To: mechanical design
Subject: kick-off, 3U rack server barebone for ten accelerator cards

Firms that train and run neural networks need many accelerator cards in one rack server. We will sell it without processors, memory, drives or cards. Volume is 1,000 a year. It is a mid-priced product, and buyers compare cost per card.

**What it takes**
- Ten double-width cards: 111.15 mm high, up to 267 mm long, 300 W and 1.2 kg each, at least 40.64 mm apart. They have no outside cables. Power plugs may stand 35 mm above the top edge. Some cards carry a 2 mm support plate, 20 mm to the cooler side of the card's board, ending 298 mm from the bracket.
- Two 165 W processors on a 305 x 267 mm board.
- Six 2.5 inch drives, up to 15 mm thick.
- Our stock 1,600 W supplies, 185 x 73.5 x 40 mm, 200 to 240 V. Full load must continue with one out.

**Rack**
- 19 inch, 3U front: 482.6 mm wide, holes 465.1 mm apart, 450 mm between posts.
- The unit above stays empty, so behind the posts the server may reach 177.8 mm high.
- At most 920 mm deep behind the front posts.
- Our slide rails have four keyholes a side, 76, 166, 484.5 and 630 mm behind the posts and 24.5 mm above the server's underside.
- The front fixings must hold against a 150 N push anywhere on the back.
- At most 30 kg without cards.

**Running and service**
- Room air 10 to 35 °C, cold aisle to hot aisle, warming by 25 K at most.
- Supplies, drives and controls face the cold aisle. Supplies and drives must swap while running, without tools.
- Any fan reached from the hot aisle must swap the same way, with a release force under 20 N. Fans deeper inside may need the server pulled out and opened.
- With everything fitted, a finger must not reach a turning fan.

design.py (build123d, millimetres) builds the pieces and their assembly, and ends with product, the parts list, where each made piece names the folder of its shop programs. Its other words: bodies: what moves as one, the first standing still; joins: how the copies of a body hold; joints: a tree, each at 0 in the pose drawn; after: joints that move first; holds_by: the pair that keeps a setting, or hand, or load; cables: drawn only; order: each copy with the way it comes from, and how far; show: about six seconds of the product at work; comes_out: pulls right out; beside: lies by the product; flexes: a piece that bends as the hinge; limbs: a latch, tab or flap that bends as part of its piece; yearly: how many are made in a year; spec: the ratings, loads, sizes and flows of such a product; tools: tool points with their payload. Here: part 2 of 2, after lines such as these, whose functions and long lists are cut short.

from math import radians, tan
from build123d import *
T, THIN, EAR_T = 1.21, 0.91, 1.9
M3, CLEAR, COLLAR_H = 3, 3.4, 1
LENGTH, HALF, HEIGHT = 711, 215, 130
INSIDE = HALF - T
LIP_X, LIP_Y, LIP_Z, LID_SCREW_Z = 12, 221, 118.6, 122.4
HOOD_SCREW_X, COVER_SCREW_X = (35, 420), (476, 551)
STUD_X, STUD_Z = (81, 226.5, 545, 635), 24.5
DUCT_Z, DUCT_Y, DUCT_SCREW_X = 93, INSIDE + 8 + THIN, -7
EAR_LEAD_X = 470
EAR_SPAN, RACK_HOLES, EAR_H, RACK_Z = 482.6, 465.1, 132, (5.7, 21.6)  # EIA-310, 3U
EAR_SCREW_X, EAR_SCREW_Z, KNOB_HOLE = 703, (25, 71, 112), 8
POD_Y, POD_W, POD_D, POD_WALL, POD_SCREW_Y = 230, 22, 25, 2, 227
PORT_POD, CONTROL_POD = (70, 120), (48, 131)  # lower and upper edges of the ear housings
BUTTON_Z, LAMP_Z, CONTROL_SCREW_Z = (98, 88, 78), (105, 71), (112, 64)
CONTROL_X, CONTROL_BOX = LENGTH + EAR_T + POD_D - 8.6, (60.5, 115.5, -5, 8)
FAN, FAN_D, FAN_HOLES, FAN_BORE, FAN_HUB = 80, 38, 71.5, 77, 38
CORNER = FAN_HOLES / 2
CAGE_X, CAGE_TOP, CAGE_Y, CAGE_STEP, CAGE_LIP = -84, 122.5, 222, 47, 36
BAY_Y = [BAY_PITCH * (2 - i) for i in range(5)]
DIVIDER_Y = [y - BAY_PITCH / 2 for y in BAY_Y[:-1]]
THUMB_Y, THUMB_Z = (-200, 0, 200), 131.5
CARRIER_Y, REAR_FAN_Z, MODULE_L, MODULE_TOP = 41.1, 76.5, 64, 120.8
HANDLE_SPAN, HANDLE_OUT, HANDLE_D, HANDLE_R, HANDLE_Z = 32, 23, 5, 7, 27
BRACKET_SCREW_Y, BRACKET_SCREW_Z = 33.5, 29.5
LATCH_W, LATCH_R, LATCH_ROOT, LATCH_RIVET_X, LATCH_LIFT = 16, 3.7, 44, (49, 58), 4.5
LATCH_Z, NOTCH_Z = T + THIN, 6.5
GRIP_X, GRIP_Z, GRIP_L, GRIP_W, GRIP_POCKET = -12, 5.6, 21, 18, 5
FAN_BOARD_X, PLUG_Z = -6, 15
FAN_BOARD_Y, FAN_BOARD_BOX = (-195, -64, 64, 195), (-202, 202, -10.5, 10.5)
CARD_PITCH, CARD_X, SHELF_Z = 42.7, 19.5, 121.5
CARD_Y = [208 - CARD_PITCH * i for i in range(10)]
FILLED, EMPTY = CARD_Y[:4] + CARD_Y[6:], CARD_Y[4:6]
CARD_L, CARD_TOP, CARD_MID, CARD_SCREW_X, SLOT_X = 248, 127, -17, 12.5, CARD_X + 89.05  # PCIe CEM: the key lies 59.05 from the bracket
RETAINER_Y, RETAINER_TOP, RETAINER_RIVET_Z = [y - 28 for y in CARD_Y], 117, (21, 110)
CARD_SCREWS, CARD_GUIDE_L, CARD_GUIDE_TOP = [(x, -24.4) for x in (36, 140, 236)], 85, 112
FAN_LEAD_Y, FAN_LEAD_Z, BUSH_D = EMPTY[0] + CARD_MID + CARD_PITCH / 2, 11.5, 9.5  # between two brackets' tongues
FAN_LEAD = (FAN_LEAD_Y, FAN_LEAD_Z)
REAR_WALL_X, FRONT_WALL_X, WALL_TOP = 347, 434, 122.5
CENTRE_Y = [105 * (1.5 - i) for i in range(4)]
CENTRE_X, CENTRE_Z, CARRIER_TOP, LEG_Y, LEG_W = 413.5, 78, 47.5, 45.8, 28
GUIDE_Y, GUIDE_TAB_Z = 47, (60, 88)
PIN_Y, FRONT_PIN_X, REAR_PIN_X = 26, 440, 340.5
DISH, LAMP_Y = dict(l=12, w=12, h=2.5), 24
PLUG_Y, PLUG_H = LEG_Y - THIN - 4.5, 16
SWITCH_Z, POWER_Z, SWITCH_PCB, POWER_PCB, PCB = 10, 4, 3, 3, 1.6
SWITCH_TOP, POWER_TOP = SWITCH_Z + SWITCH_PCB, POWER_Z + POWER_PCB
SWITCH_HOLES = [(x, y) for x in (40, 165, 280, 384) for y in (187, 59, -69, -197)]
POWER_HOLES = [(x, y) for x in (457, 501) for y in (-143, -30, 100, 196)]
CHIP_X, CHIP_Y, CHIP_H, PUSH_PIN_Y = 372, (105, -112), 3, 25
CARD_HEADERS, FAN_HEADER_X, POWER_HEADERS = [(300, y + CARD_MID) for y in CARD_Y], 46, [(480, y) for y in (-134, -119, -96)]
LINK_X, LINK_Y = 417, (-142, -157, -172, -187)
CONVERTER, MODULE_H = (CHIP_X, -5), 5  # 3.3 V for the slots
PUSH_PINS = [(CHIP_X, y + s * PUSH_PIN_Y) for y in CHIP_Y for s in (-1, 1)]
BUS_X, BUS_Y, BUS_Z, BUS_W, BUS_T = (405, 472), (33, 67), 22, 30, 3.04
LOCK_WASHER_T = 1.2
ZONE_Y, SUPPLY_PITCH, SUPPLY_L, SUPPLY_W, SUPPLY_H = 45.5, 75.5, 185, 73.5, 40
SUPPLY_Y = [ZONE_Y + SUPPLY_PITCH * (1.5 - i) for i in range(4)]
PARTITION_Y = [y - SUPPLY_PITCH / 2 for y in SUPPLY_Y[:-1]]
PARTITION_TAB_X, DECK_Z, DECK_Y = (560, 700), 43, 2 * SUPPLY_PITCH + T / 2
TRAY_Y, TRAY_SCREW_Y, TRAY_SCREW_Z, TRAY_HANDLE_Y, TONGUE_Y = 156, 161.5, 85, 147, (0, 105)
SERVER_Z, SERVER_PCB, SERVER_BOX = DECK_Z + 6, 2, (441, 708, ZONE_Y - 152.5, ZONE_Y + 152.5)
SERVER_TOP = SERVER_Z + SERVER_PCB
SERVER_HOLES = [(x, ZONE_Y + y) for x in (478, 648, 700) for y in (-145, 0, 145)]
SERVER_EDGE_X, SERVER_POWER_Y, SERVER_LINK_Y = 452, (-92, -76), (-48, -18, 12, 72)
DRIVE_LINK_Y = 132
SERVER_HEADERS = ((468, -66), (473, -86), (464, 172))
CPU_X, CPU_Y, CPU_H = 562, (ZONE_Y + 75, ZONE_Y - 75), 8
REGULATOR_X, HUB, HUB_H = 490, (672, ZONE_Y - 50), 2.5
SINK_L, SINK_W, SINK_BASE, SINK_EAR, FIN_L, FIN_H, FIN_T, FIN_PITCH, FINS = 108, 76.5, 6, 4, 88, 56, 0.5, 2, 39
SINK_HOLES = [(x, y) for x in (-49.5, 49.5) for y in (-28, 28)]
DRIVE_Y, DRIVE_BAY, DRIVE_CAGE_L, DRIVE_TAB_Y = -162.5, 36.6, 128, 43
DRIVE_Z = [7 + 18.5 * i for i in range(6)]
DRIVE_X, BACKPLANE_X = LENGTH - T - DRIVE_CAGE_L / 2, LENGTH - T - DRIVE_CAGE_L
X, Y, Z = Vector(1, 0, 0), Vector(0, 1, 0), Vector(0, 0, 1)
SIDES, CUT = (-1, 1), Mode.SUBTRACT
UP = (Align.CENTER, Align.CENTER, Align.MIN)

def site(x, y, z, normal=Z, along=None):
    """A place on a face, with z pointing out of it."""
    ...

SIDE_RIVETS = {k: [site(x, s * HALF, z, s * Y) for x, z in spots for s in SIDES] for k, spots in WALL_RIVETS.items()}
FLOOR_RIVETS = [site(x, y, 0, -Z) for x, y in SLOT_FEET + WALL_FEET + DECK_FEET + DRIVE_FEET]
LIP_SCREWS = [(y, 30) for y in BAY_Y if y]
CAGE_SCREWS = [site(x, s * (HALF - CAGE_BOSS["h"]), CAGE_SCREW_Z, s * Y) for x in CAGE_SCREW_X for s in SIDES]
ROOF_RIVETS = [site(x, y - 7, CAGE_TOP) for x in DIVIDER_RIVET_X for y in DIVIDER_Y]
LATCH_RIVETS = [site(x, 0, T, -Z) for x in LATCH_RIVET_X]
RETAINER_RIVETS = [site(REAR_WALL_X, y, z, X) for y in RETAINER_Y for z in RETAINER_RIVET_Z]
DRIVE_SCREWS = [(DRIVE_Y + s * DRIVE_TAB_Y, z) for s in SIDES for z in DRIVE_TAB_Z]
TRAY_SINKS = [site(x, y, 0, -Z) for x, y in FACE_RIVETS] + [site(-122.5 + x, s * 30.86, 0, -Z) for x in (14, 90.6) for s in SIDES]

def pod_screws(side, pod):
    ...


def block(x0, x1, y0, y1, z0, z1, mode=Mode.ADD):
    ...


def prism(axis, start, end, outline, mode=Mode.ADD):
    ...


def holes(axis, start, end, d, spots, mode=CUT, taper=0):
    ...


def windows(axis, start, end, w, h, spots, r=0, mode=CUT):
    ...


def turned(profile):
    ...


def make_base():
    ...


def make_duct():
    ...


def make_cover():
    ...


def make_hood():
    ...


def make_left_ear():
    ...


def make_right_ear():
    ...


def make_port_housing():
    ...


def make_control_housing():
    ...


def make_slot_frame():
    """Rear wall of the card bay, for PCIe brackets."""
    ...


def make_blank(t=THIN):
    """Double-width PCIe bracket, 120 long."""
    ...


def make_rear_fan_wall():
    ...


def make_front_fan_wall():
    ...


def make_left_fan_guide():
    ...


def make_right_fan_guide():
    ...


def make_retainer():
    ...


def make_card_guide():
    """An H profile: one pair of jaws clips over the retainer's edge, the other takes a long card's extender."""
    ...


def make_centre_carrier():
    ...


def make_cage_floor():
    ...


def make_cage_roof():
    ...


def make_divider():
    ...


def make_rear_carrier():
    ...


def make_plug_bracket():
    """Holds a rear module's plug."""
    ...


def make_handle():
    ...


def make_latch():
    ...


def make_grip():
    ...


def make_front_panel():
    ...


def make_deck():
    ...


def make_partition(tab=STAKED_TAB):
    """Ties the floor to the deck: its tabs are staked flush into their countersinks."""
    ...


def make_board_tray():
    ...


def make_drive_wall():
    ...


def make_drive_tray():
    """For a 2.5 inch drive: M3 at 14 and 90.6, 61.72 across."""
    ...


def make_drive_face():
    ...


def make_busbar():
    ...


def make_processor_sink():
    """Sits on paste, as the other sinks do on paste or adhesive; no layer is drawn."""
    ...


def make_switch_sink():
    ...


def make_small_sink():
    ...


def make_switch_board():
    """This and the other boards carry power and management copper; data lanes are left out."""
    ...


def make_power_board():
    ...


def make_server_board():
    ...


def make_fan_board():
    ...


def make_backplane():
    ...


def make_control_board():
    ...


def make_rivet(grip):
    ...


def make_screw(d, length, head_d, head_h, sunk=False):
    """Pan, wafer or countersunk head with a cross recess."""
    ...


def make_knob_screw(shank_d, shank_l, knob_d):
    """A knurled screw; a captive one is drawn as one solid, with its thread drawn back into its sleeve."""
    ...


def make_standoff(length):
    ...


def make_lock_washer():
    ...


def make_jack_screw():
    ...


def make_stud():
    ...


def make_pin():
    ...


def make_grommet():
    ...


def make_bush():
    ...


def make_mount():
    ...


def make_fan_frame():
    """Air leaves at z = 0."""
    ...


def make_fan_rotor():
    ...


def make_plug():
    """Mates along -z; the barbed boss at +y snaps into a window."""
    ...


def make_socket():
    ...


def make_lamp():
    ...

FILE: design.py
def make_slot():
    """PCIe x16, for a card of 1.57; without its key and contacts."""
    with BuildPart() as slot:
        block(-44.5, 44.5, -3.7, 3.7, 0, 11.2)
        block(-42.3, 42.3, -0.9, 0.9, 3.4, 11.2, CUT)
    return slot.part

def make_card_board():
    x = SLOT_X - CARD_X
    with BuildPart() as board:
        block(0.86, CARD_L, -0.785, 0.785, 24.5, CARD_TOP)
        block(x - 42.15, x + 42.15, -0.785, 0.785, SWITCH_TOP + 3.4, 24.5)
        for at, long in ((28, 14), (50, 6), (72, 3), (108, 3), (176, 7), (188, 4), (198, 3), (205, 3), (212, 3), (228, 7)):
            block(at, at + long, -2.6, 0, 121.5, 125)
    return board.part


def make_card_sink():
    with BuildPart() as sink:
        block(3, CARD_L, -33, -0.785, 25, 118)
        windows(X, 0, CARD_L, 27, 10, [(-18, 32 + 11.25 * i) for i in range(8)])
        holes(Z, 118, 122, 5, CARD_SCREWS, Mode.ADD)
    return sink.part


def make_card_shroud():
    with BuildPart() as shroud:
        prism(X, 3, CARD_L, [(-33, 25), (-34.5, 25), (-34.5, 119.5), (-19.5, 119.5), (-19.5, 118), (-33, 118)])
        holes(Z, 118, 120, 5, CARD_SCREWS)
    return shroud.part


def make_card_bracket():
    with BuildPart() as bracket:
        add(Pos(0, CARD_MID, SHELF_Z) * make_blank(0.86))
        windows(X, 0, 1, 27, 86, [(CARD_MID - 1.5, 70)])
    return bracket.part


def make_supply():
    """CRPS; x = 0 is its face."""
    y, mid = SUPPLY_W / 2, SUPPLY_H / 2
    with BuildPart() as supply:
        block(-SUPPLY_L, 0, -y, y, 0, SUPPLY_H)
        block(-18, 0, 7, 23.3, mid - 12.125, mid + 12.125, CUT)  # C14 inlet
        for dy, dz, tip in ((13.15, -7, -6), (13.15, 7, -6), (17.15, 0, -3)):
            block(-18, tip, dy - 2, dy + 2, mid + dz - 1, mid + dz + 1)
        holes(X, -3, 0, 36, [(-17, mid)])  # its own fan
        holes(X, -3, 0, 18, [(-17, mid)], Mode.ADD)
        block(-48, 0, y - 5, y, mid - 6, mid + 6, CUT)
    return supply.part


def make_supply_edge():
    with BuildPart() as edge:
        block(-SUPPLY_L - 11, -SUPPLY_L, -32.5, 32.5, 7.7, 9.3)
        chamfer(edge.faces().sort_by(Axis.X)[0].edges(), 0.5)
    return edge.part


def make_supply_handle():
    with BuildPart() as handle:
        block(0, 24, 1.5, 5, 5, 35)
        block(0, 20, 1.5, 5, 9, 31, CUT)
    return handle.part


def make_supply_latch():
    y, mid = SUPPLY_W / 2, SUPPLY_H / 2
    with BuildPart() as latch:
        block(-48, 20, y - 0.6, y, mid - 5, mid + 5)
        prism(Z, mid - 4, mid + 4, [(-15, y), (-8, y), (-8, y + 1.6), (-9.5, y + 1.6)])
    return latch.part


def make_supply_socket():
    z = T + 8.5 - POWER_TOP
    with BuildPart() as socket:
        block(-15, 0, -36, 36, 0, 8)
        block(-11.5, 0, -33, 33, z - 0.95, z + 0.95, CUT)
        chamfer(socket.faces().sort_by(Axis.X)[-1].inner_wires()[0].edges(), 1.2)
    return socket.part


def make_terminal(height):
    with BuildPart() as terminal:
        block(-8, 8, -8, 8, 0, height)
        holes(Z, 1, height, 5, [(0, 0)])
    return terminal.part


def make_chip(length, width, height):
    return Box(length, width, height, align=UP)


def make_push_pin():
    depth = 3 + CHIP_H + SWITCH_PCB
    return turned([(0, 3), (2.8, 3), (2.8, 0), (1.45, 0), (1.45, -depth), (2, -depth), (0.8, -depth - 2.5), (0, -depth - 2.5)])


def make_processor_socket():
    """LGA3647 with its sprung bolster plate."""
    with BuildPart() as socket:
        block(-SINK_L / 2, SINK_L / 2, -38, 38, 0, 3.5)
        holes(Z, 3.5, CPU_H, 7, SINK_HOLES, Mode.ADD)
        holes(Z, 0.5, CPU_H, M3, SINK_HOLES)
    return socket.part


def make_button():
    with BuildPart() as button:
        block(-3, 3, -3, 3, 0, 3.5)
        Cylinder(1.75, 8, align=UP)
    return button.part


def make_monitor_socket():
    """DE-15: flange 30.8 x 12.5, screws 25 apart."""
    with BuildPart() as socket:
        block(-15.4, 15.4, -6.25, 6.25, -5, 0)
        windows(Z, 0, 6, 16.4, 8, [(0, 0)], 2, Mode.ADD)
        holes(Z, -5, 0, M3, [(s * 12.5, 0) for s in SIDES])
    return socket.part


# Places of the units
POD_X = LENGTH + EAR_T
BAYS = [Pos(CAGE_X, y) for y in BAY_Y]
CENTRES = [Pos(CENTRE_X, y, CENTRE_Z) for y in CENTRE_Y]
CARDS = [Pos(CARD_X, y) for y in FILLED]
DRIVES = [Pos(LENGTH, DRIVE_Y, z) for z in DRIVE_Z]
REAR_FAN, CENTRE_FAN = site(2, 0, REAR_FAN_Z, X), site(-FAN_D / 2, 0, 0, X)
REAR_PLUG = site(FAN_BOARD_X - PCB - PLUG_H - CAGE_X, 0, PLUG_Z, -X, -Y)
MOUNTS = [site(0, i * CORNER, REAR_FAN_Z + j * CORNER, X) for i, j in ((1, 1), (-1, 1), (-1, -1))]
BUSHES = [site(CARD_X, *FAN_LEAD, -X), site(0, *FAN_LEAD, X), *[site(EAR_LEAD_X, s * INSIDE, DUCT_Z, s * Y) for s in SIDES]]
SMALL_SINKS = [Pos(*CONVERTER, SWITCH_TOP + MODULE_H), *[Pos(REGULATOR_X, y, SERVER_TOP + MODULE_H) for y in CPU_Y], Pos(*HUB, SERVER_TOP + HUB_H)]
HOOD_BESIDE = Pos(750, -505, -LIP_Z)

if __name__ == "__main__":
    rivet_thick, rivet_mixed, rivet_thin = make_rivet(2 * T), make_rivet(T + THIN), make_rivet(2 * THIN)
    pan, wafer, bus_screw = make_screw(3, 6, 5.6, 2.4), make_screw(3, 6, 5.5, 0.8), make_screw(5, 10, 9.5, 3.7)
    sink_screw, fan_screw, board_screw = make_screw(3, 10, 5.6, 2.4), make_screw(5, 8, 7, 1.6), make_screw(2.2, 6.5, 4, 1.6)
    pod_screw = make_screw(2.9, 9.5, 5.5, 0, sunk=True)
    cage_knob, ear_knob, tray_knob = make_knob_screw(5.68, T, 10.5), make_knob_screw(KNOB_HOLE + 0.08, EAR_T, 13), make_knob_screw(M3, 5, 10.5)
    standoff = {n: make_standoff(n) for n in (4, 6, 8, 10)}
    stud, pin, grommet, mount, lamp, push_pin = make_stud(), make_pin(), make_grommet(), make_mount(), make_lamp(), make_push_pin()
    fan_frame, fan_rotor, plug, socket, slot = make_fan_frame(), make_fan_rotor(), make_plug(), make_socket(), make_slot()
    duct, blank, retainer, card_guide, divider = make_duct(), make_blank(), make_retainer(), make_card_guide(), make_divider()
    left_guide, right_guide, centre_carrier = make_left_fan_guide(), make_right_fan_guide(), make_centre_carrier()

    rear_carrier, bracket, handle, latch, grip = make_rear_carrier(), make_plug_bracket(), make_handle(), make_latch(), make_grip()
    partition, drive_wall, drive_tray, drive_face = make_partition(), make_drive_wall(), make_drive_tray(), make_drive_face()
    busbar, processor_sink, switch_sink = make_busbar(), make_processor_sink(), make_switch_sink()
    card_board, card_sink, card_shroud = make_card_board(), make_card_sink(), make_card_shroud()
    card_bracket, supply, supply_socket = make_card_bracket(), make_supply(), make_supply_socket()
    low_terminal, high_terminal = make_terminal(BUS_Z - SWITCH_TOP), make_terminal(BUS_Z - POWER_TOP)
    switch_chip, processor, processor_socket = make_chip(35, 35, CHIP_H), make_chip(76, 56.5, CPU_H - 3.5), make_processor_socket()
    button, supply_latch, supply_edge, supply_handle = make_button(), make_supply_latch(), make_supply_edge(), make_supply_handle()
    small_sink, regulator = make_small_sink(), make_chip(26.6, 26.6, MODULE_H)
    lock_washer, jack_screw, bush = make_lock_washer(), make_jack_screw(), make_bush()
    assembly = Compound(children=[
        Location() * make_base(),  # Base-1
        *[site(x, s * HALF, STUD_Z, s * Y) * stud for x in STUD_X for s in SIDES],  # Rail stud
        *[Pos(0, 0, DUCT_Z) * Rot(a, 0, 0) * duct for a in (180, 0)],  # Cable duct
        *[site(DUCT_SCREW_X, s * INSIDE, DUCT_Z, s * Y) * standoff[8] for s in SIDES],  # Duct standoff
        *[site(DUCT_SCREW_X, s * DUCT_Y, DUCT_Z, s * Y) * wafer for s in SIDES],  # Duct screw
        Location() * make_cover(),  # Front cover-1
        *[site(x, s * (LIP_Y + THIN), LID_SCREW_Z, s * Y) * wafer for x in COVER_SCREW_X for s in SIDES],  # Cover screw
        HOOD_BESIDE * make_hood(),  # Hood-1
        *[site(730, -420 - 15 * i, 0.8, -Z) * wafer for i in range(2 * len(HOOD_SCREW_X))],  # Hood screw
        *[p * rivet_thick for p in FLOOR_RIVETS],  # Floor rivet
        *[p * rivet_thick for p in sum(SIDE_RIVETS.values(), [])],  # Wall rivet
        Location() * make_left_ear(),  # Left ear-1
        Location() * make_right_ear(),  # Right ear-1
        *[site(EAR_SCREW_X, s * (HALF + EAR_T), z, s * Y) * wafer for z in EAR_SCREW_Z for s in SIDES],  # Ear screw
        *[site(POD_X, s * RACK_HOLES / 2, RACK_Z[1], X) * ear_knob for s in SIDES],  # Rack thumb screw
        site(POD_X, -POD_Y, sum(PORT_POD) / 2, X, Z) * make_port_housing(),  # Port housing-1
        site(POD_X, POD_Y, sum(CONTROL_POD) / 2, X, Z) * make_control_housing(),  # Control housing-1
        *[p * pod_screw for p in pod_screws(-1, PORT_POD) + pod_screws(1, CONTROL_POD)],  # Housing screw
        site(POD_X + POD_D - POD_WALL, -POD_Y, sum(PORT_POD) / 2, X, Z) * make_monitor_socket(),  # Monitor socket-1
        *[site(POD_X + POD_D, -POD_Y, sum(PORT_POD) / 2 + s * 12.5, X) * jack_screw for s in SIDES],  # Socket screw
        site(CONTROL_X, POD_Y + 3, 0, X, Z) * make_control_board(),  # Control board-1
        *[site(CONTROL_X + PCB, POD_Y + 3, z, X) * button for z in BUTTON_Z],  # Button
        *[site(CONTROL_X, POD_Y + 3, z, -X) * board_screw for z in CONTROL_SCREW_Z],  # Control board screw
        Location() * make_slot_frame(),  # Slot frame-1
        *[p * bush for p in BUSHES],  # Cable bush
        *[Pos(CARD_X, y + CARD_MID, SHELF_Z) * blank for y in EMPTY],  # Slot blank
        *[Pos(CARD_SCREW_X, y + CARD_MID, SHELF_Z + (THIN if y in EMPTY else 0.86)) * pan for y in CARD_Y],  # Bracket screw
        *[p * card_board for p in CARDS[:2]],  # Blue card
        *[p * card_board for p in CARDS[2:]],  # Red card
        *[p * card_sink for p in CARDS],  # Card cooler
        *[p * card_shroud for p in CARDS],  # Card shroud
        *[p * card_bracket for p in CARDS],  # Card bracket
        Pos(0, 0, SWITCH_Z) * make_switch_board(),  # Switch board-1
        *[Pos(x, y) * standoff[10] for x, y in SWITCH_HOLES],  # Switch standoff
        *[Pos(x, y, SWITCH_TOP) * pan for x, y in SWITCH_HOLES],  # Switch board screw
        *[Pos(SLOT_X, y, SWITCH_TOP) * slot for y in CARD_Y],  # Card slot
        *[Pos(CHIP_X, y, SWITCH_TOP) * switch_chip for y in CHIP_Y],  # Switch chip
        *[Pos(CHIP_X, y, SWITCH_TOP + CHIP_H) * switch_sink for y in CHIP_Y],  # Switch sink
        *[Pos(x, y, SWITCH_TOP + CHIP_H + 3) * push_pin for x, y in PUSH_PINS],  # Push pin
        Pos(*CONVERTER, SWITCH_TOP) * make_chip(17, 17, MODULE_H),  # Slot converter-1
        *[Pos(CENTRE_X, y + PLUG_Y, SWITCH_TOP) * socket for y in CENTRE_Y],  # Centre fan socket
        *[Pos(BUS_X[0], y, SWITCH_TOP) * low_terminal for y in BUS_Y],  # Low terminal
        Pos(0, 0, POWER_Z) * make_power_board(),  # Distribution board-1
        *[Pos(x, y) * standoff[4] for x, y in POWER_HOLES],  # Distribution standoff
        *[Pos(x, y, POWER_TOP) * pan for x, y in POWER_HOLES],  # Distribution screw
        *[Pos(LENGTH - SUPPLY_L, y, POWER_TOP) * supply_socket for y in SUPPLY_Y],  # Supply socket
        *[Pos(BUS_X[1], y, POWER_TOP) * high_terminal for y in BUS_Y],  # High terminal
        *[Pos(0, y, BUS_Z) * busbar for y in BUS_Y],  # Busbar
        *[Pos(x, y, BUS_Z + BUS_T) * lock_washer for x in BUS_X for y in BUS_Y],  # Lock washer
        *[Pos(x, y, BUS_Z + BUS_T + LOCK_WASHER_T) * bus_screw for x in BUS_X for y in BUS_Y],  # Busbar screw
        Location() * make_rear_fan_wall(),  # Rear fan wall-1
        Location() * make_front_fan_wall(),  # Front fan wall-1
        *[Pos(0, y - GUIDE_Y) * left_guide for y in CENTRE_Y],  # Left fan guide
        *[Pos(0, y + GUIDE_Y) * right_guide for y in CENTRE_Y],  # Right fan guide
        *[Pos(x, y + s * PIN_Y, WALL_TOP) * pin for x in (REAR_PIN_X, FRONT_PIN_X) for y in CENTRE_Y for s in SIDES],  # Locating pin
        *[Pos(REAR_WALL_X - T, y) * retainer for y in RETAINER_Y],  # Card retainer
        *[p * rivet_mixed for p in RETAINER_RIVETS],  # Retainer rivet
        *[Pos(REAR_WALL_X - T - 25, y + 8.5 - THIN / 2, CARD_GUIDE_TOP - CARD_GUIDE_L) * card_guide for y in RETAINER_Y],  # Card guide
        *[p * centre_carrier for p in CENTRES],  # Centre carrier
        *[p * CENTRE_FAN * fan_frame for p in CENTRES],  # Centre fan
        *[p * CENTRE_FAN * fan_rotor for p in CENTRES],  # Centre rotor
        *[p * site(-FAN_D / 2 - THIN, s * CORNER, CORNER, -X) * fan_screw for p in CENTRES for s in SIDES],  # Fan screw
        *[Pos(FRONT_PIN_X, y + s * PIN_Y, WALL_TOP) * grommet for y in CENTRE_Y for s in SIDES],  # Grommet
        *[p * Pos(0, LAMP_Y, CARRIER_TOP - THIN - DISH["h"]) * lamp for p in CENTRES],  # Fault lamp
        *[Pos(CENTRE_X, y + PLUG_Y, SWITCH_TOP + PLUG_H) * plug for y in CENTRE_Y],  # Centre fan plug
        Location() * make_cage_floor(),  # Cage floor-1
        Location() * make_cage_roof(),  # Cage roof-1
        *[Pos(0, y) * divider for y in DIVIDER_Y],  # Divider
        *[p * rivet_mixed for p in ROOF_RIVETS],  # Roof rivet
        *[p * wafer for p in CAGE_SCREWS],  # Cage side screw
        *[site(-T, y, z, -X) * pan for y, z in LIP_SCREWS],  # Cage screw
        *[site(-T, y, THUMB_Z, -X) * cage_knob for y in THUMB_Y],  # Hood thumb screw
        site(FAN_BOARD_X, 0, PLUG_Z, -X, -Y) * make_fan_board(),  # Fan board-1
        *[site(0, y, PLUG_Z, -X) * standoff[6] for y in FAN_BOARD_Y],  # Fan board standoff
        *[site(FAN_BOARD_X - PCB, y, PLUG_Z, -X) * pan for y in FAN_BOARD_Y],  # Fan board screw
        *[site(FAN_BOARD_X - PCB, y, PLUG_Z, -X, -Y) * socket for y in BAY_Y],  # Rear fan socket
        *[p * rear_carrier for p in BAYS],  # Rear carrier
        *[p * REAR_FAN * fan_frame for p in BAYS],  # Rear fan
        *[p * REAR_FAN * fan_rotor for p in BAYS],  # Rear rotor
        *[p * m * mount for p in BAYS for m in MOUNTS],  # Rubber mount
        *[p * bracket for p in BAYS],  # Plug bracket
        *[p * site(0, s * BRACKET_SCREW_Y, BRACKET_SCREW_Z, -X) * wafer for p in BAYS for s in SIDES],  # Carrier screw
        *[p * REAR_PLUG * plug for p in BAYS],  # Rear fan plug
        *[p * Pos(0, 0, HANDLE_Z) * handle for p in BAYS],  # Handle
        *[p * site(2 * THIN, s * HANDLE_SPAN / 2, HANDLE_Z, X) * pan for p in BAYS for s in SIDES],  # Handle screw
        *[p * latch for p in BAYS],  # Latch
        *[p * r * rivet_thin for p in BAYS for r in LATCH_RIVETS],  # Latch rivet
        *[p * Pos(GRIP_X, 0, GRIP_Z) * grip for p in BAYS],  # Latch grip
        Location() * make_front_panel(),  # Front panel-1
        Pos(0, ZONE_Y) * make_deck(),  # Supply deck-1
        *[Pos(0, y) * partition for y in PARTITION_Y],  # Partition
        *[Pos(LENGTH, y, T) * supply for y in SUPPLY_Y],  # Power supply
        *[Pos(LENGTH, y, T) * supply_latch for y in SUPPLY_Y],  # Supply latch
        *[Pos(LENGTH, y, T) * supply_edge for y in SUPPLY_Y],  # Supply edge board
        *[Pos(LENGTH, y, T) * supply_handle for y in SUPPLY_Y],  # Supply handle
        Pos(0, ZONE_Y) * make_board_tray(),  # Board tray-1
        *[site(LENGTH + T, ZONE_Y + s * TRAY_SCREW_Y, TRAY_SCREW_Z, X) * tray_knob for s in SIDES],  # Tray thumb screw
        *[site(LENGTH + T, ZONE_Y + s * TRAY_HANDLE_Y, TRAY_SCREW_Z, Y, -X) * handle for s in SIDES],  # Tray handle
        *[site(LENGTH, ZONE_Y + s * TRAY_HANDLE_Y, TRAY_SCREW_Z + k * HANDLE_SPAN / 2, -X) * pan for s in SIDES for k in SIDES],  # Tray handle screw
        Pos(0, 0, SERVER_Z) * make_server_board(),  # Server board-1
        *[Pos(x, y, DECK_Z) * standoff[6] for x, y in SERVER_HOLES],  # Server standoff
        *[Pos(x, y, SERVER_TOP) * pan for x, y in SERVER_HOLES],  # Server board screw
        *[Pos(CPU_X, y, SERVER_TOP) * processor_socket for y in CPU_Y],  # Processor socket
        *[Pos(REGULATOR_X, y, SERVER_TOP) * regulator for y in CPU_Y],  # Core converter
        Pos(*HUB, SERVER_TOP) * make_chip(29, 29, HUB_H),  # Platform hub-1
        *[p * small_sink for p in SMALL_SINKS],  # Small sink
        *[Pos(CPU_X, y, SERVER_TOP + 3.5) * processor for y in CPU_Y],  # Processor
        *[Pos(CPU_X, y, SERVER_TOP + CPU_H) * processor_sink for y in CPU_Y],  # Processor sink
        *[Pos(CPU_X + x, c + y, SERVER_TOP + CPU_H + SINK_EAR) * sink_screw for c in CPU_Y for x, y in SINK_HOLES],  # Sink screw
        *[Pos(DRIVE_X, DRIVE_Y) * Rot(0, 0, a) * drive_wall for a in (180, 0)],  # Drive wall
        *[site(LENGTH, y, z, X) * wafer for y, z in DRIVE_SCREWS],  # Drive cage screw
        site(BACKPLANE_X - PCB, DRIVE_Y, 0, X) * make_backplane(),  # Backplane-1
        *[site(BACKPLANE_X - PCB, y, z, -X) * pan for y, z in DRIVE_SCREWS],  # Backplane screw
        *[p * drive_tray for p in DRIVES],  # Drive tray
        *[p * Pos(0, 0, THIN) * drive_face for p in DRIVES],  # Drive face
        *[p * r * rivet_thick for p in DRIVES for r in TRAY_SINKS[:2]],  # Face rivet
    ])


def of(name, count, group=0):
    """The copies of a piece, or those of one unit."""
    return [f"{name}-{group * count + i + 1}" for i in range(count)]


def put(copies, way=Z, travel=20):
    return {"put": copies if isinstance(copies, list) else [copies], "from": way, "travel": travel}


def from_sides(copies, travel=20):
    return [put(copies[::2], -Y, travel), put(copies[1::2], Y, travel)]


def built(name, steps, way=Z, travel=140):
    return [{"group": name, "steps": steps}, put("@" + name, way, travel)]


def made(name, material="galvanised steel DX51D", finish="zinc steel", folder=None, **more):
    return {name: {"folder": folder or name.lower().replace(" ", "_"), "material": material, "finish": finish, **more}}


def bought(names, what, material="steel", finish="zinc steel", **more):
    return {name: {"bought": what, "material": material, "finish": finish, **more} for name in names.split(", ")}


def thread(d, pitch, start, end, male=True, at=(0, 0)):
    return {"male": male, "d": d, "pitch": pitch, "from": [*at, start], "to": [*at, end]}


def rear_module(i):
    n = i + 1
    return [{"put": [f"Rear carrier-{n}"]}, put([f"Latch-{n}", f"Latch grip-{n}"], -X, 70), put(of("Latch rivet", 2, i), -Z),
            put(f"Plug bracket-{n}", X, 70), put(of("Carrier screw", 2, i), -X), put(f"Handle-{n}", -X), put(of("Handle screw", 2, i), X, 70),
            {"put": [f"Rear fan plug-{n}"], "path": [[0, 0, -2.5], [30, 0, 0]]},
            put([f"Rear fan-{n}", f"Rear rotor-{n}"], X, 70), put(of("Rubber mount", 3, i), -X)]


def centre_module(i):
    n = i + 1
    return [{"put": [f"Centre carrier-{n}"]}, put(f"Fault lamp-{n}", -Z, 110), put(of("Grommet", 2, i)),
            put([f"Centre fan-{n}", f"Centre rotor-{n}"], -Z, 110), put(of("Fan screw", 2, i), -X),
            {"put": [f"Centre fan plug-{n}"], "path": [[0, -3, 0], [0, 0, -20]]}]


def drive_module(i):
    return [{"put": [f"Drive tray-{i + 1}"]}, put(f"Drive face-{i + 1}"), put(of("Face rivet", 2, i), -Z)]


def supply_unit(n):
    return [f"{part}-{n}" for part in ("Power supply", "Supply edge board", "Supply handle")]


def card(i):
    return [f"Blue card-{i + 1}" if i < 2 else f"Red card-{i - 1}"] + [f"Card {n}-{i + 1}" for n in ("cooler", "shroud", "bracket")]


def members(steps):
    return [c for step in steps for c in step["put"]]


def lead(d, finish, body, *points):
    """A cable through points, each with its direction."""
    return {"d": d, "finish": finish, "through": [[body, p, w] for p, w in points]}


FAN_NAME = "axial fan 80 x 80 x 38, 12 V 40 W 130 CFM 900 Pa, PWM"
CARD_NAME = "PCIe x16 double-width accelerator card 248 x 111, 300 W"
SUPPLY_NAME = "CRPS power supply 1600 W, 200-240 V in, 12 V 133 A and 12 V standby out, fused, reverse airflow, with C14 inlet"
PLASTIC = "PC-ABS V0"
SWITCH_PARTS = of("Card slot", 10) + of("Switch chip", 2) + of("Centre fan socket", 4) + of("Low terminal", 2) + ["Slot converter-1"]
SERVER_PARTS = of("Processor socket", 2) + of("Core converter", 2) + ["Platform hub-1"]
SUPPLY_LIFT, DRIVE_LIFT = 3, 6.5
CORES, PLUG_TOP = ((-1, "yellow plastic"), (1, "black plastic")), SWITCH_TOP + PLUG_H + 6

product = {
    "name": "3U 10-GPU rackmount server barebone",
    "yearly": 1000,
    "pieces": {
        **{k: v for n in ("Base", "Cable duct", "Front cover", "Hood", "Slot frame", "Slot blank", "Rear fan wall", "Front fan wall",
                          "Left fan guide", "Right fan guide", "Card retainer", "Centre carrier", "Cage floor", "Cage roof", "Divider",
                          "Rear carrier", "Plug bracket", "Front panel", "Supply deck", "Board tray", "Drive wall",
                          "Drive tray") for k, v in made(n).items()},
        **made("Partition", set=True),
        **made("Left ear", "steel DC01", "black paint"), **made("Right ear", "steel DC01", "black paint"),

        **made("Port housing", PLASTIC, "black plastic"), **made("Control housing", PLASTIC, "black plastic"),
        **made("Drive face", PLASTIC, "black plastic"), **made("Latch grip", PLASTIC, "#f0641e plastic"),
        **made("Card guide", PLASTIC, "white plastic", flexible=True), **made("Latch", "stainless spring steel 301", "stainless steel"),
        **made("Handle", "mild steel S235", "blackened steel"), **made("Tray handle", "mild steel S235", "blackened steel", "handle"),
        **made("Busbar", "copper", "tin"),
        **{k: v for n in ("Processor sink", "Switch sink", "Small sink") for k, v in made(n, "aluminium 6063-T6", "aluminium").items()},
        **{k: v for n in ("Switch board", "Distribution board", "Server board", "Fan board", "Backplane", "Control board")
           for k, v in made(n, "FR4", "green plastic").items()},
        **{n: {"bought": "ISO7045 M3x6"} for n in ("Bracket screw", "Switch board screw", "Distribution screw", "Fan board screw",
                                                   "Server board screw", "Backplane screw")},
        **bought("Cage screw, Handle screw, Tray handle screw", "pan head screw M3 x 6, cross recess, locking patch", threads=[thread(3, 0.5, 0, -6)]),
        **bought("Socket screw", "D-sub jack screw, M3 x 6 outside, 4-40 inside", "brass", "nickel", threads=[thread(3, 0.5, 0, -6)]),
        "Sink screw": {"bought": "ISO7045 M3x10"}, "Busbar screw": {"bought": "ISO7045 M5x10"},
        **{n: {"bought": f"STANDOFF M3x{h}"} for n, h in (("Duct standoff", 8), ("Switch standoff", 10), ("Distribution standoff", 4),
                                                         ("Fan board standoff", 6), ("Server standoff", 6))},
        **bought("Duct screw, Cover screw, Hood screw, Ear screw, Cage side screw, Carrier screw, Drive cage screw",
                 "wafer head screw M3 x 6, cross recess, locking patch", threads=[thread(3, 0.5, 0, -6)]),
        **bought("Floor rivet, Wall rivet, Retainer rivet, Roof rivet, Latch rivet, Face rivet", "steel blind rivet 3 x 6, countersunk, grip 1.5 to 3",
                 set=True),
        **bought("Housing screw", "countersunk tapping screw 2.9 x 9.5", finish="blackened steel", threads=[thread(2.9, -1.1, -1.3, -9.5)]),
        **bought("Control board screw", "pan head tapping screw 2.2 x 6.5", threads=[thread(2.2, -0.8, 0, -6.5)]),
        **bought("Fan screw", "self-tapping fan screw 5 x 8", threads=[thread(5, -1.6, 0, -8)]),
        **bought("Hood thumb screw", "captive panel screw M3, self-clinching, spring retracted", finish="nickel"),
        **bought("Rack thumb screw", "captive panel screw M5, self-clinching, spring retracted", finish="nickel"),
        **bought("Tray thumb screw", "knurled thumb screw M3 x 5", finish="nickel", threads=[thread(3, 0.5, 0, -5)]),
        **bought("Rail stud", "rivet-in keyhole stud 7 x 4.4", set=True), **bought("Locating pin", "rivet-in pilot pin 3 x 6", set=True),
        **bought("Grommet", "ribbed damping grommet 11 x 6", "silicone", "#4a78e0 rubber"),
        **bought("Cable bush", "rubber cable grommet 9.5 x 6.4", "rubber", "black rubber"),
        **bought("Rubber mount", "pull-through rubber fan mount", "rubber", "black rubber"),
        **bought("Rear fan, Centre fan", FAN_NAME, "pbt, glass-filled", "black plastic", grams=120),
        **bought("Rear rotor, Centre rotor", FAN_NAME, "pbt, glass-filled", "black plastic", grams=70),
        **bought("Rear fan plug, Centre fan plug", "blind-mate fan plug, 6 way, snap-in, float 2", "PA6 V0", "black plastic", grams=3),
        **bought("Rear fan socket, Centre fan socket", "blind-mate fan socket, 6 way, 5 A", "PA6 V0", "black plastic", grams=2),
        **bought("Fault lamp", "LED panel lamp 6 mm, snap-in, amber, 3.3 V", "PC", "#c8701e plastic", grams=1),
        **bought("Card slot", "PCIe x16 card edge connector, 164 contacts", "PA6 V0", "black plastic", grams=9),
        **bought("Blue card", CARD_NAME, "FR4", "#2a4f96 plastic", grams=220, prop=True),
        **bought("Red card", CARD_NAME, "FR4", "#d01c1c plastic", grams=220, prop=True),
        **bought("Card cooler", CARD_NAME, "aluminium", "#96968a paint", grams=750, prop=True),
        **bought("Card shroud", CARD_NAME, "aluminium", "#1c2c78 paint", grams=110, prop=True),
        **bought("Card bracket", CARD_NAME, grams=15, prop=True),
        **bought("Power supply", SUPPLY_NAME, grams=1000), **bought("Supply latch", SUPPLY_NAME, "spring steel", grams=4, flexible=True),
        **bought("Supply edge board", SUPPLY_NAME, "FR4", "green plastic"), **bought("Supply handle", SUPPLY_NAME, "PA6", "black plastic"),
        **bought("Supply socket", "CRPS card edge socket 2 x 25, right angle, 150 A", "PA6 V0", "black plastic", grams=14),
        **bought("Low terminal", "power terminal M5, 9 high, 320 A", "brass", "tin", threads=[thread(5, 0.8, BUS_Z - SWITCH_TOP, 1, False)]),
        **bought("High terminal", "power terminal M5, 15 high, 320 A", "brass", "tin", threads=[thread(5, 0.8, BUS_Z - POWER_TOP, 1, False)]),
        **bought("Lock washer", "spring lock washer M5, DIN 127 B, 5.1 x 9.2 x 1.2", "spring steel"),
        **bought("Switch chip", "PCIe switch chip, 96 lanes, BGA 35 x 35, 23 W", "silicon", "black plastic", grams=10),
        **bought("Slot converter", "step-down module 12 V to 3.3 V 30 A, LGA 17 x 17, loss 7.9 W", "epoxy", "black plastic", grams=4),
        **bought("Core converter", "step-down module 12 V to 1.8 V 110 A, LGA 27 x 27, loss 15.8 W", "epoxy", "black plastic", grams=10),
        **bought("Platform hub", "platform hub chip, BGA 29 x 29, 4 W", "silicon", "black plastic", grams=5),
        **bought("Push pin", "heat sink push pin 3 x 11 with spring", "PA6", "black plastic", flexible=True),  # its spring isn't drawn
        **bought("Processor socket", "LGA3647 socket with sprung bolster plate", grams=120,
                 threads=[thread(3, 0.5, CPU_H, 0.5, False, p) for p in SINK_HOLES]),
        **bought("Processor", "processor chip, 3647 lands, 165 W", "copper", "nickel", grams=110, prop=True),
        **bought("Button", "tact switch 6 x 6 x 8, 12 V 50 mA", "PA6", "black plastic", grams=0.4),
        **bought("Monitor socket", "D-sub 15 panel socket with lead", finish="nickel", grams=12,
                 threads=[thread(3, 0.5, 0, -5, False, (s * 12.5, 0)) for s in SIDES]),
    },
    "bodies": {
        "frame": ["Base-1"],  # with the board tray, the cover and the cards, which come out once unscrewed
        **{f"rear module {i + 1}": [c for c in members(rear_module(i)) if "rotor" not in c] for i in range(5)},
        **{f"centre module {i + 1}": [c for c in members(centre_module(i)) if "rotor" not in c] for i in range(4)},
        **{c.lower().replace("-", " "): [c] for c in of("Rear rotor", 5) + of("Centre rotor", 4) + of("Supply latch", 4)},
        **{f"power supply {n}": supply_unit(n) for n in range(1, 5)},
        **{f"drive {i + 1}": members(drive_module(i)) for i in range(6)},
    },
    "joins": [
        # standoffs and captive screws are clinched: the sheet flows into their knurl and groove
        *[[c, "Base-1", "press"] for c in of("Duct standoff", 2) + of("Switch standoff", 16) + of("Distribution standoff", 8)],
        *[[c, "Cage floor-1", "press"] for c in of("Fan board standoff", 4)],
        *[[c, "Board tray-1", "press"] for c in of("Server standoff", 9)],
        *[[c, "Cage roof-1", "press"] for c in of("Hood thumb screw", 3)],
        ["Rack thumb screw-1", "Left ear-1", "press"], ["Rack thumb screw-2", "Right ear-1", "press"],
        *[[c, "Base-1", "stake"] for c in of("Rail stud", 8)],
        *[[c, sheet, "stake"] for c in of("Partition", 3) for sheet in ("Base-1", "Supply deck-1")],
        *[[c, wall, "stake"] for i, wall in enumerate(("Rear fan wall-1", "Front fan wall-1")) for c in of("Locating pin", 8, i)],
        *[[a, b, how] for p, q, n, how in (("Latch grip", "Latch", 5, "overmould"), ("Fault lamp", "Centre carrier", 4, "snap"),
                                           ("Rear fan plug", "Plug bracket", 5, "snap"), ("Centre fan plug", "Centre carrier", 4, "snap"),
                                           ("Card guide", "Card retainer", 10, "clamp")) for a, b in zip(of(p, n), of(q, n))],
        # rubber grommets, mounts and bushes are squeezed through their holes
        *[[c, f"Centre carrier-{i + 1}", "snap"] for i in range(4) for c in of("Grommet", 2, i)],
        *[[c, f"Rear {p}-{i + 1}", "snap"] for i in range(5) for c in of("Rubber mount", 3, i) for p in ("fan", "carrier")],
        *[[c, wall, "snap"] for c, wall in zip(of("Cable bush", 4), ["Slot frame-1"] + ["Base-1"] * 3)],
        *[[c, "Switch board-1", "snap"] for c in of("Push pin", 4)],
        *[[c, "Switch board-1", "solder"] for c in SWITCH_PARTS],
        *[[c, "Distribution board-1", "solder"] for c in of("Supply socket", 4) + of("High terminal", 2)],
        *[[c, "Fan board-1", "solder"] for c in of("Rear fan socket", 5)],
        *[[c, "Server board-1", "solder"] for c in SERVER_PARTS],
        *[[a, b, "glue"] for a, b in zip(of("Small sink", 4), ["Slot converter-1", *of("Core converter", 2), "Platform hub-1"])],
        *[[c, "Control board-1", "solder"] for c in of("Button", 3)],
    ],
    "joints": [
        *[{"name": f"rear slide {i + 1}", "type": "slide", "on": "frame", "moves": f"rear module {i + 1}", "at": [CAGE_X, y, T], "axis": -X,
           "range": [0, 90], "comes_out": True, "after": {f"latch {i + 1}": LATCH_LIFT}, "holds_by": [f"Latch-{i + 1}", "Cage floor-1"]}
          for i, y in enumerate(BAY_Y)],
        *[{"name": f"centre lift {i + 1}", "type": "slide", "on": "frame", "moves": f"centre module {i + 1}", "at": [CENTRE_X, y, CENTRE_Z],
           "axis": Z, "range": [0, 120], "comes_out": True} for i, y in enumerate(CENTRE_Y)],
        *[{"name": f"{row} spin {i + 1}", "type": "hinge", "on": f"{row} module {i + 1}", "moves": f"{row} rotor {i + 1}", "at": [x, y, z], "axis": X}
          for row, x, ys, z in (("rear", CAGE_X + 20, BAY_Y, REAR_FAN_Z), ("centre", CENTRE_X, CENTRE_Y, CENTRE_Z)) for i, y in enumerate(ys)],
        *[{"name": f"supply slide {i + 1}", "type": "slide", "on": "frame", "moves": f"power supply {i + 1}", "at": [LENGTH, y, T], "axis": X,
           "range": [0, 200], "comes_out": True, "after": {f"supply release {i + 1}": SUPPLY_LIFT},
           "holds_by": [f"Supply latch-{i + 1}", f"Partition-{i}" if i else "Supply deck-1"]} for i, y in enumerate(SUPPLY_Y)],
        *[{"name": f"supply release {i + 1}", "type": "hinge", "on": f"power supply {i + 1}", "moves": f"supply latch {i + 1}", "axis": -Z,
           "at": [LENGTH - 48, y + SUPPLY_W / 2, T], "range": [0, SUPPLY_LIFT], "flexes": f"Supply latch-{i + 1}"} for i, y in enumerate(SUPPLY_Y)],
        *[{"name": f"drive slide {i + 1}", "type": "slide", "on": "frame", "moves": f"drive {i + 1}", "at": [LENGTH, DRIVE_Y, z], "axis": X,
           "range": [0, 130], "comes_out": True, "after": {f"drive catch {i + 1}": DRIVE_LIFT}, "holds_by": [f"Drive face-{i + 1}", "Front panel-1"]}
          for i, z in enumerate(DRIVE_Z)],
    ],
    "limbs": [
        *[{"name": f"latch {i + 1}", "of": f"Latch-{i + 1}", "box": [[-30, -9, -1], [LATCH_ROOT, 9, 8]], "at": [CAGE_X + LATCH_ROOT, y, LATCH_Z],
           "axis": Y, "range": [0, LATCH_LIFT], "with": [f"Latch grip-{i + 1}"]} for i, y in enumerate(BAY_Y)],
        *[{"name": f"drive catch {i + 1}", "of": f"Drive face-{i + 1}", "box": [[-19.5, 33, -1], [16, 39, 17]],
           "at": [LENGTH - 19.5, DRIVE_Y + 35, z + 8], "axis": -Z, "range": [0, DRIVE_LIFT]} for i, z in enumerate(DRIVE_Z)],
    ],
    "cables": [  # a thick cable is a bundle with its returns and signals; plugs aren't drawn, and it ends on the board
        # a fan has four wires, of which the two for its power are drawn
        *[lead(1.6, colour, f"rear module {i + 1}", ([CAGE_X + 22, y + k + 10, 37.5], -Z), ([CAGE_X + 36, y + k + 17, 22], X - Z),
               ([CAGE_X + 46, y + k + 10, PLUG_Z], X - Y), ([CAGE_X + 54.4, y + k + 3, PLUG_Z], X)) for i, y in enumerate(BAY_Y) for k, colour in CORES],
        *[lead(1.6, colour, f"centre module {i + 1}", ([CENTRE_X + k, y + 31, 53], Y - Z), ([CENTRE_X + k, y + PLUG_Y, PLUG_TOP], -Z))
          for i, y in enumerate(CENTRE_Y) for k, colour in CORES],
        *[lead(1.2, colour, f"centre module {i + 1}", ([CENTRE_X + k, y + LAMP_Y + 3.6, 120], Y), ([CENTRE_X + k, y + 42.5, 100], -Z),
               ([CENTRE_X + k, y + 42.5, PLUG_TOP], -Z)) for i, y in enumerate(CENTRE_Y) for k, colour in CORES],
        *[lead(7, "black plastic", "frame", ([x, y, SWITCH_TOP], Z), ([x - 10, y, 48], Z - X), ([CARD_X + CARD_L, y + 14, 60], -X))
          for (x, y), card_y in zip(CARD_HEADERS, CARD_Y) if card_y in FILLED],
        lead(6, "black plastic", "frame", ([FAN_BOARD_X, *FAN_LEAD], X), ([21, *FAN_LEAD], X), ([30, FAN_LEAD_Y, 20], X + Z),
             ([FAN_HEADER_X, FAN_LEAD_Y, SWITCH_TOP], -Z)),
        *[lead(8, "yellow plastic", "frame", ([x, y, POWER_TOP], Z), ([x - 8, y, 66], Z), ([SERVER_EDGE_X + 6, end - 14, 84], Y),
               ([SERVER_EDGE_X + 2, end, SERVER_TOP], -Z)) for (x, y), end in zip(POWER_HEADERS, SERVER_POWER_Y[::-1])],
        *[lead(5, "black plastic", "frame", ([LINK_X, y, SWITCH_TOP], Z), ([FRONT_WALL_X, y, 21], X), ([444, y, 60], Z),
               ([SERVER_EDGE_X - 6, end - 14, 96], Y), ([SERVER_EDGE_X, end, SERVER_TOP], -Z)) for y, end in zip(LINK_Y, SERVER_LINK_Y)],
        lead(6, "yellow plastic", "frame", ([*POWER_HEADERS[2], POWER_TOP], Z), ([520, -135, 34], X), ([BACKPLANE_X - PCB, DRIVE_Y + 12, 58], X)),
        lead(3, "black plastic", "frame", ([480, -70, POWER_TOP], Z), ([496, -116, 36], Z - Y), ([490, -112, 70], Y), ([*SERVER_HEADERS[0], SERVER_TOP], -Z)),
        lead(5, "black plastic", "frame", ([BACKPLANE_X - PCB, DRIVE_Y, 93], -X), ([500, -130, 104], Y - X), ([462, -40, 112], Y),
             ([458, DRIVE_LINK_Y - 24, 100], Y), ([SERVER_EDGE_X, DRIVE_LINK_Y, SERVER_TOP], -Z)),
        *[lead(3, "black plastic", "frame", ([x, s * 229, DUCT_Z], -X), ([POD_X + 1, s * 222, DUCT_Z], -s * Y - X), ([LENGTH - 2, s * 219.3, DUCT_Z], -X),
               ([690, s * 219.3, DUCT_Z], -X), ([484, s * 219, DUCT_Z], -X), ([EAR_LEAD_X, s * 214, DUCT_Z], -s * Y), ([*end, SERVER_TOP], -Z))
          for s, x, end in ((-1, POD_X + POD_D - 7, SERVER_HEADERS[1]), (1, CONTROL_X, SERVER_HEADERS[2]))],
    ],
    "order": [
        {"put": ["Base-1"]}, *from_sides(of("Rail stud", 8)), put("Duct standoff-1", Y), put("Duct standoff-2", -Y),
        put("Cable bush-2", -X), *from_sides(of("Cable bush", 4)[2:]),
        put(of("Switch standoff", 16) + of("Distribution standoff", 8), -Z),
        *built("switch board", [{"put": ["Switch board-1"]}, put(SWITCH_PARTS), put(of("Switch sink", 2) + ["Small sink-1"]),
                                put(of("Push pin", 4), Z, 35)]),
        *built("distribution board", [{"put": ["Distribution board-1"]}, put(of("Supply socket", 4) + of("High terminal", 2))]),
        put(of("Switch board screw", 16) + of("Distribution screw", 8), Z, 130), put(of("Busbar", 2), Z, 130),
        put(of("Lock washer", 4), Z, 130), put(of("Busbar screw", 4), Z, 130),
        *built("slot frame", [{"put": ["Slot frame-1"]}, put("Cable bush-1", X)]),
        *built("fan frame", [{"put": ["Rear fan wall-1"]}, put(of("Locating pin", 8)), put(of("Card retainer", 10), -X, 40),
                             put(of("Retainer rivet", 20), X), put(of("Card guide", 10), -X), put(of("Left fan guide", 4) + of("Right fan guide", 4), X),
                             put("Front fan wall-1", X, 40), put(of("Locating pin", 8, 1))]),
        *from_sides(of("Wall rivet", 18)), put(of("Partition", 3), Z, 140), put("Supply deck-1", Z, 140),
        *built("drive cage", [{"put": ["Backplane-1"]}, put(of("Drive wall", 2), X), put(of("Backplane screw", 4), -X)]),
        put(of("Floor rivet", len(FLOOR_RIVETS)), -Z), put("Front panel-1", X, 30), put(of("Drive cage screw", 4), X),
        *built("port housing", [{"put": ["Port housing-1"]}, put("Monitor socket-1", -X, 35), put(of("Socket screw", 2), X),
                                *built("left ear", [{"put": ["Left ear-1"]}, put("Rack thumb screw-1", X)], -X, 30),
                                put(of("Housing screw", 2), -X, 30)], -Y, 30),
        *built("control housing", [{"put": ["Control housing-1"]},
                                   *built("control board", [{"put": ["Control board-1"]}, put(of("Button", 3), X)], -X, 30),
                                   put(of("Control board screw", 2), -X, 30),
                                   *built("right ear", [{"put": ["Right ear-1"]}, put("Rack thumb screw-2", X)], -X, 30),
                                   put(of("Housing screw", 2, 1), -X, 30)], Y, 30),
        *from_sides(of("Ear screw", 6)),
        *[{"put": [f"Cable duct-{n}"], "path": [[-11, 0, 0], [0, s * 30, 0]]} for n, s in ((1, -1), (2, 1))], *from_sides(of("Duct screw", 2)),
        *built("board tray", [{"put": ["Board tray-1"]}, put(of("Server standoff", 9), -Z), put(of("Tray handle", 2), X),
                              put(of("Tray handle screw", 4), -X),
                              *built("server board", [{"put": ["Server board-1"]}, put(SERVER_PARTS), put(of("Small sink", 4)[1:])], Z, 90),
                              put(of("Server board screw", 9), Z, 90), put(of("Processor", 2), Z, 90), put(of("Processor sink", 2), Z, 90),
                              put(of("Sink screw", 8), Z, 90)], X, 290),
        put(of("Tray thumb screw", 2), X),
        *built("rear cage", [{"put": ["Cage floor-1"]}, put(of("Fan board standoff", 4), X),
                             *built("fan board", [{"put": ["Fan board-1"]}, put(of("Rear fan socket", 5), -X)], Z, 50),
                             put(of("Fan board screw", 4), -X, 90), put(of("Divider", 4), Z, 50),
                             *built("cage roof", [{"put": ["Cage roof-1"]}, put(of("Hood thumb screw", 3), -X, 90)], Z, 110),
                             put(of("Roof rivet", 12)), *from_sides(of("Cage side screw", 4))], -X, 30),
        put(of("Cage screw", 4), -X, 100),
        *[step for i in range(5) for step in built(f"rear module {i + 1}", rear_module(i), -X, 90)],
        *[step for i in range(4) for step in built(f"centre module {i + 1}", centre_module(i), Z, 120)],
        *[put(card(i), Z, 140) for i in range(8)], put(of("Slot blank", 2), Z, 140), put(of("Bracket screw", 10)),
        *[put([*supply_unit(n), f"Supply latch-{n}"], X, 200) for n in range(1, 5)],
        *[step for i in range(6) for step in built(f"drive {i + 1}", drive_module(i), X, 130)],
        put("Front cover-1"), *from_sides(of("Cover screw", 4)), put(["Hood-1", *of("Hood screw", 4)]),
    ],
    "show": [
        {"move": {f"{row} spin {n}": 720 for row, count in (("rear", 5), ("centre", 4)) for n in range(1, count + 1)}, "seconds": 1.5, "steady": True},
        {"move": {"latch 5": LATCH_LIFT}, "seconds": 0.5}, {"move": {"rear slide 5": 90}, "seconds": 1},
        {"move": {"centre lift 4": 110}, "seconds": 1}, {"move": {"rear slide 5": 0, "centre lift 4": 0}, "seconds": 1.5},
        {"move": {"latch 5": 0}, "seconds": 0.5},
    ],
    "beside": ["Hood-1", *of("Hood screw", 4)],
    "spec": {
        "volts": 230, "watts": 4050,
        # the ears and the front are 3U; the hood and its flange reach into a fourth U
        "mates": [["Left ear-1", "rack 19 3U"], ["Rear carrier-1", "fan 80 seat"], ["Power supply-1", "CRPS"], ["Partition-1", "CRPS bay"],
                  ["Drive tray-1", "drive 2.5 bay"]],
        "swap": {"pull": -X, "grip": "Handle-3", "release": "latch 3", "tools": False},
        "air": {"in": X, "watts": 3800, "rise": 20}, "amps": {"Busbar-1": 283, "Busbar-2": 283},
    },
}
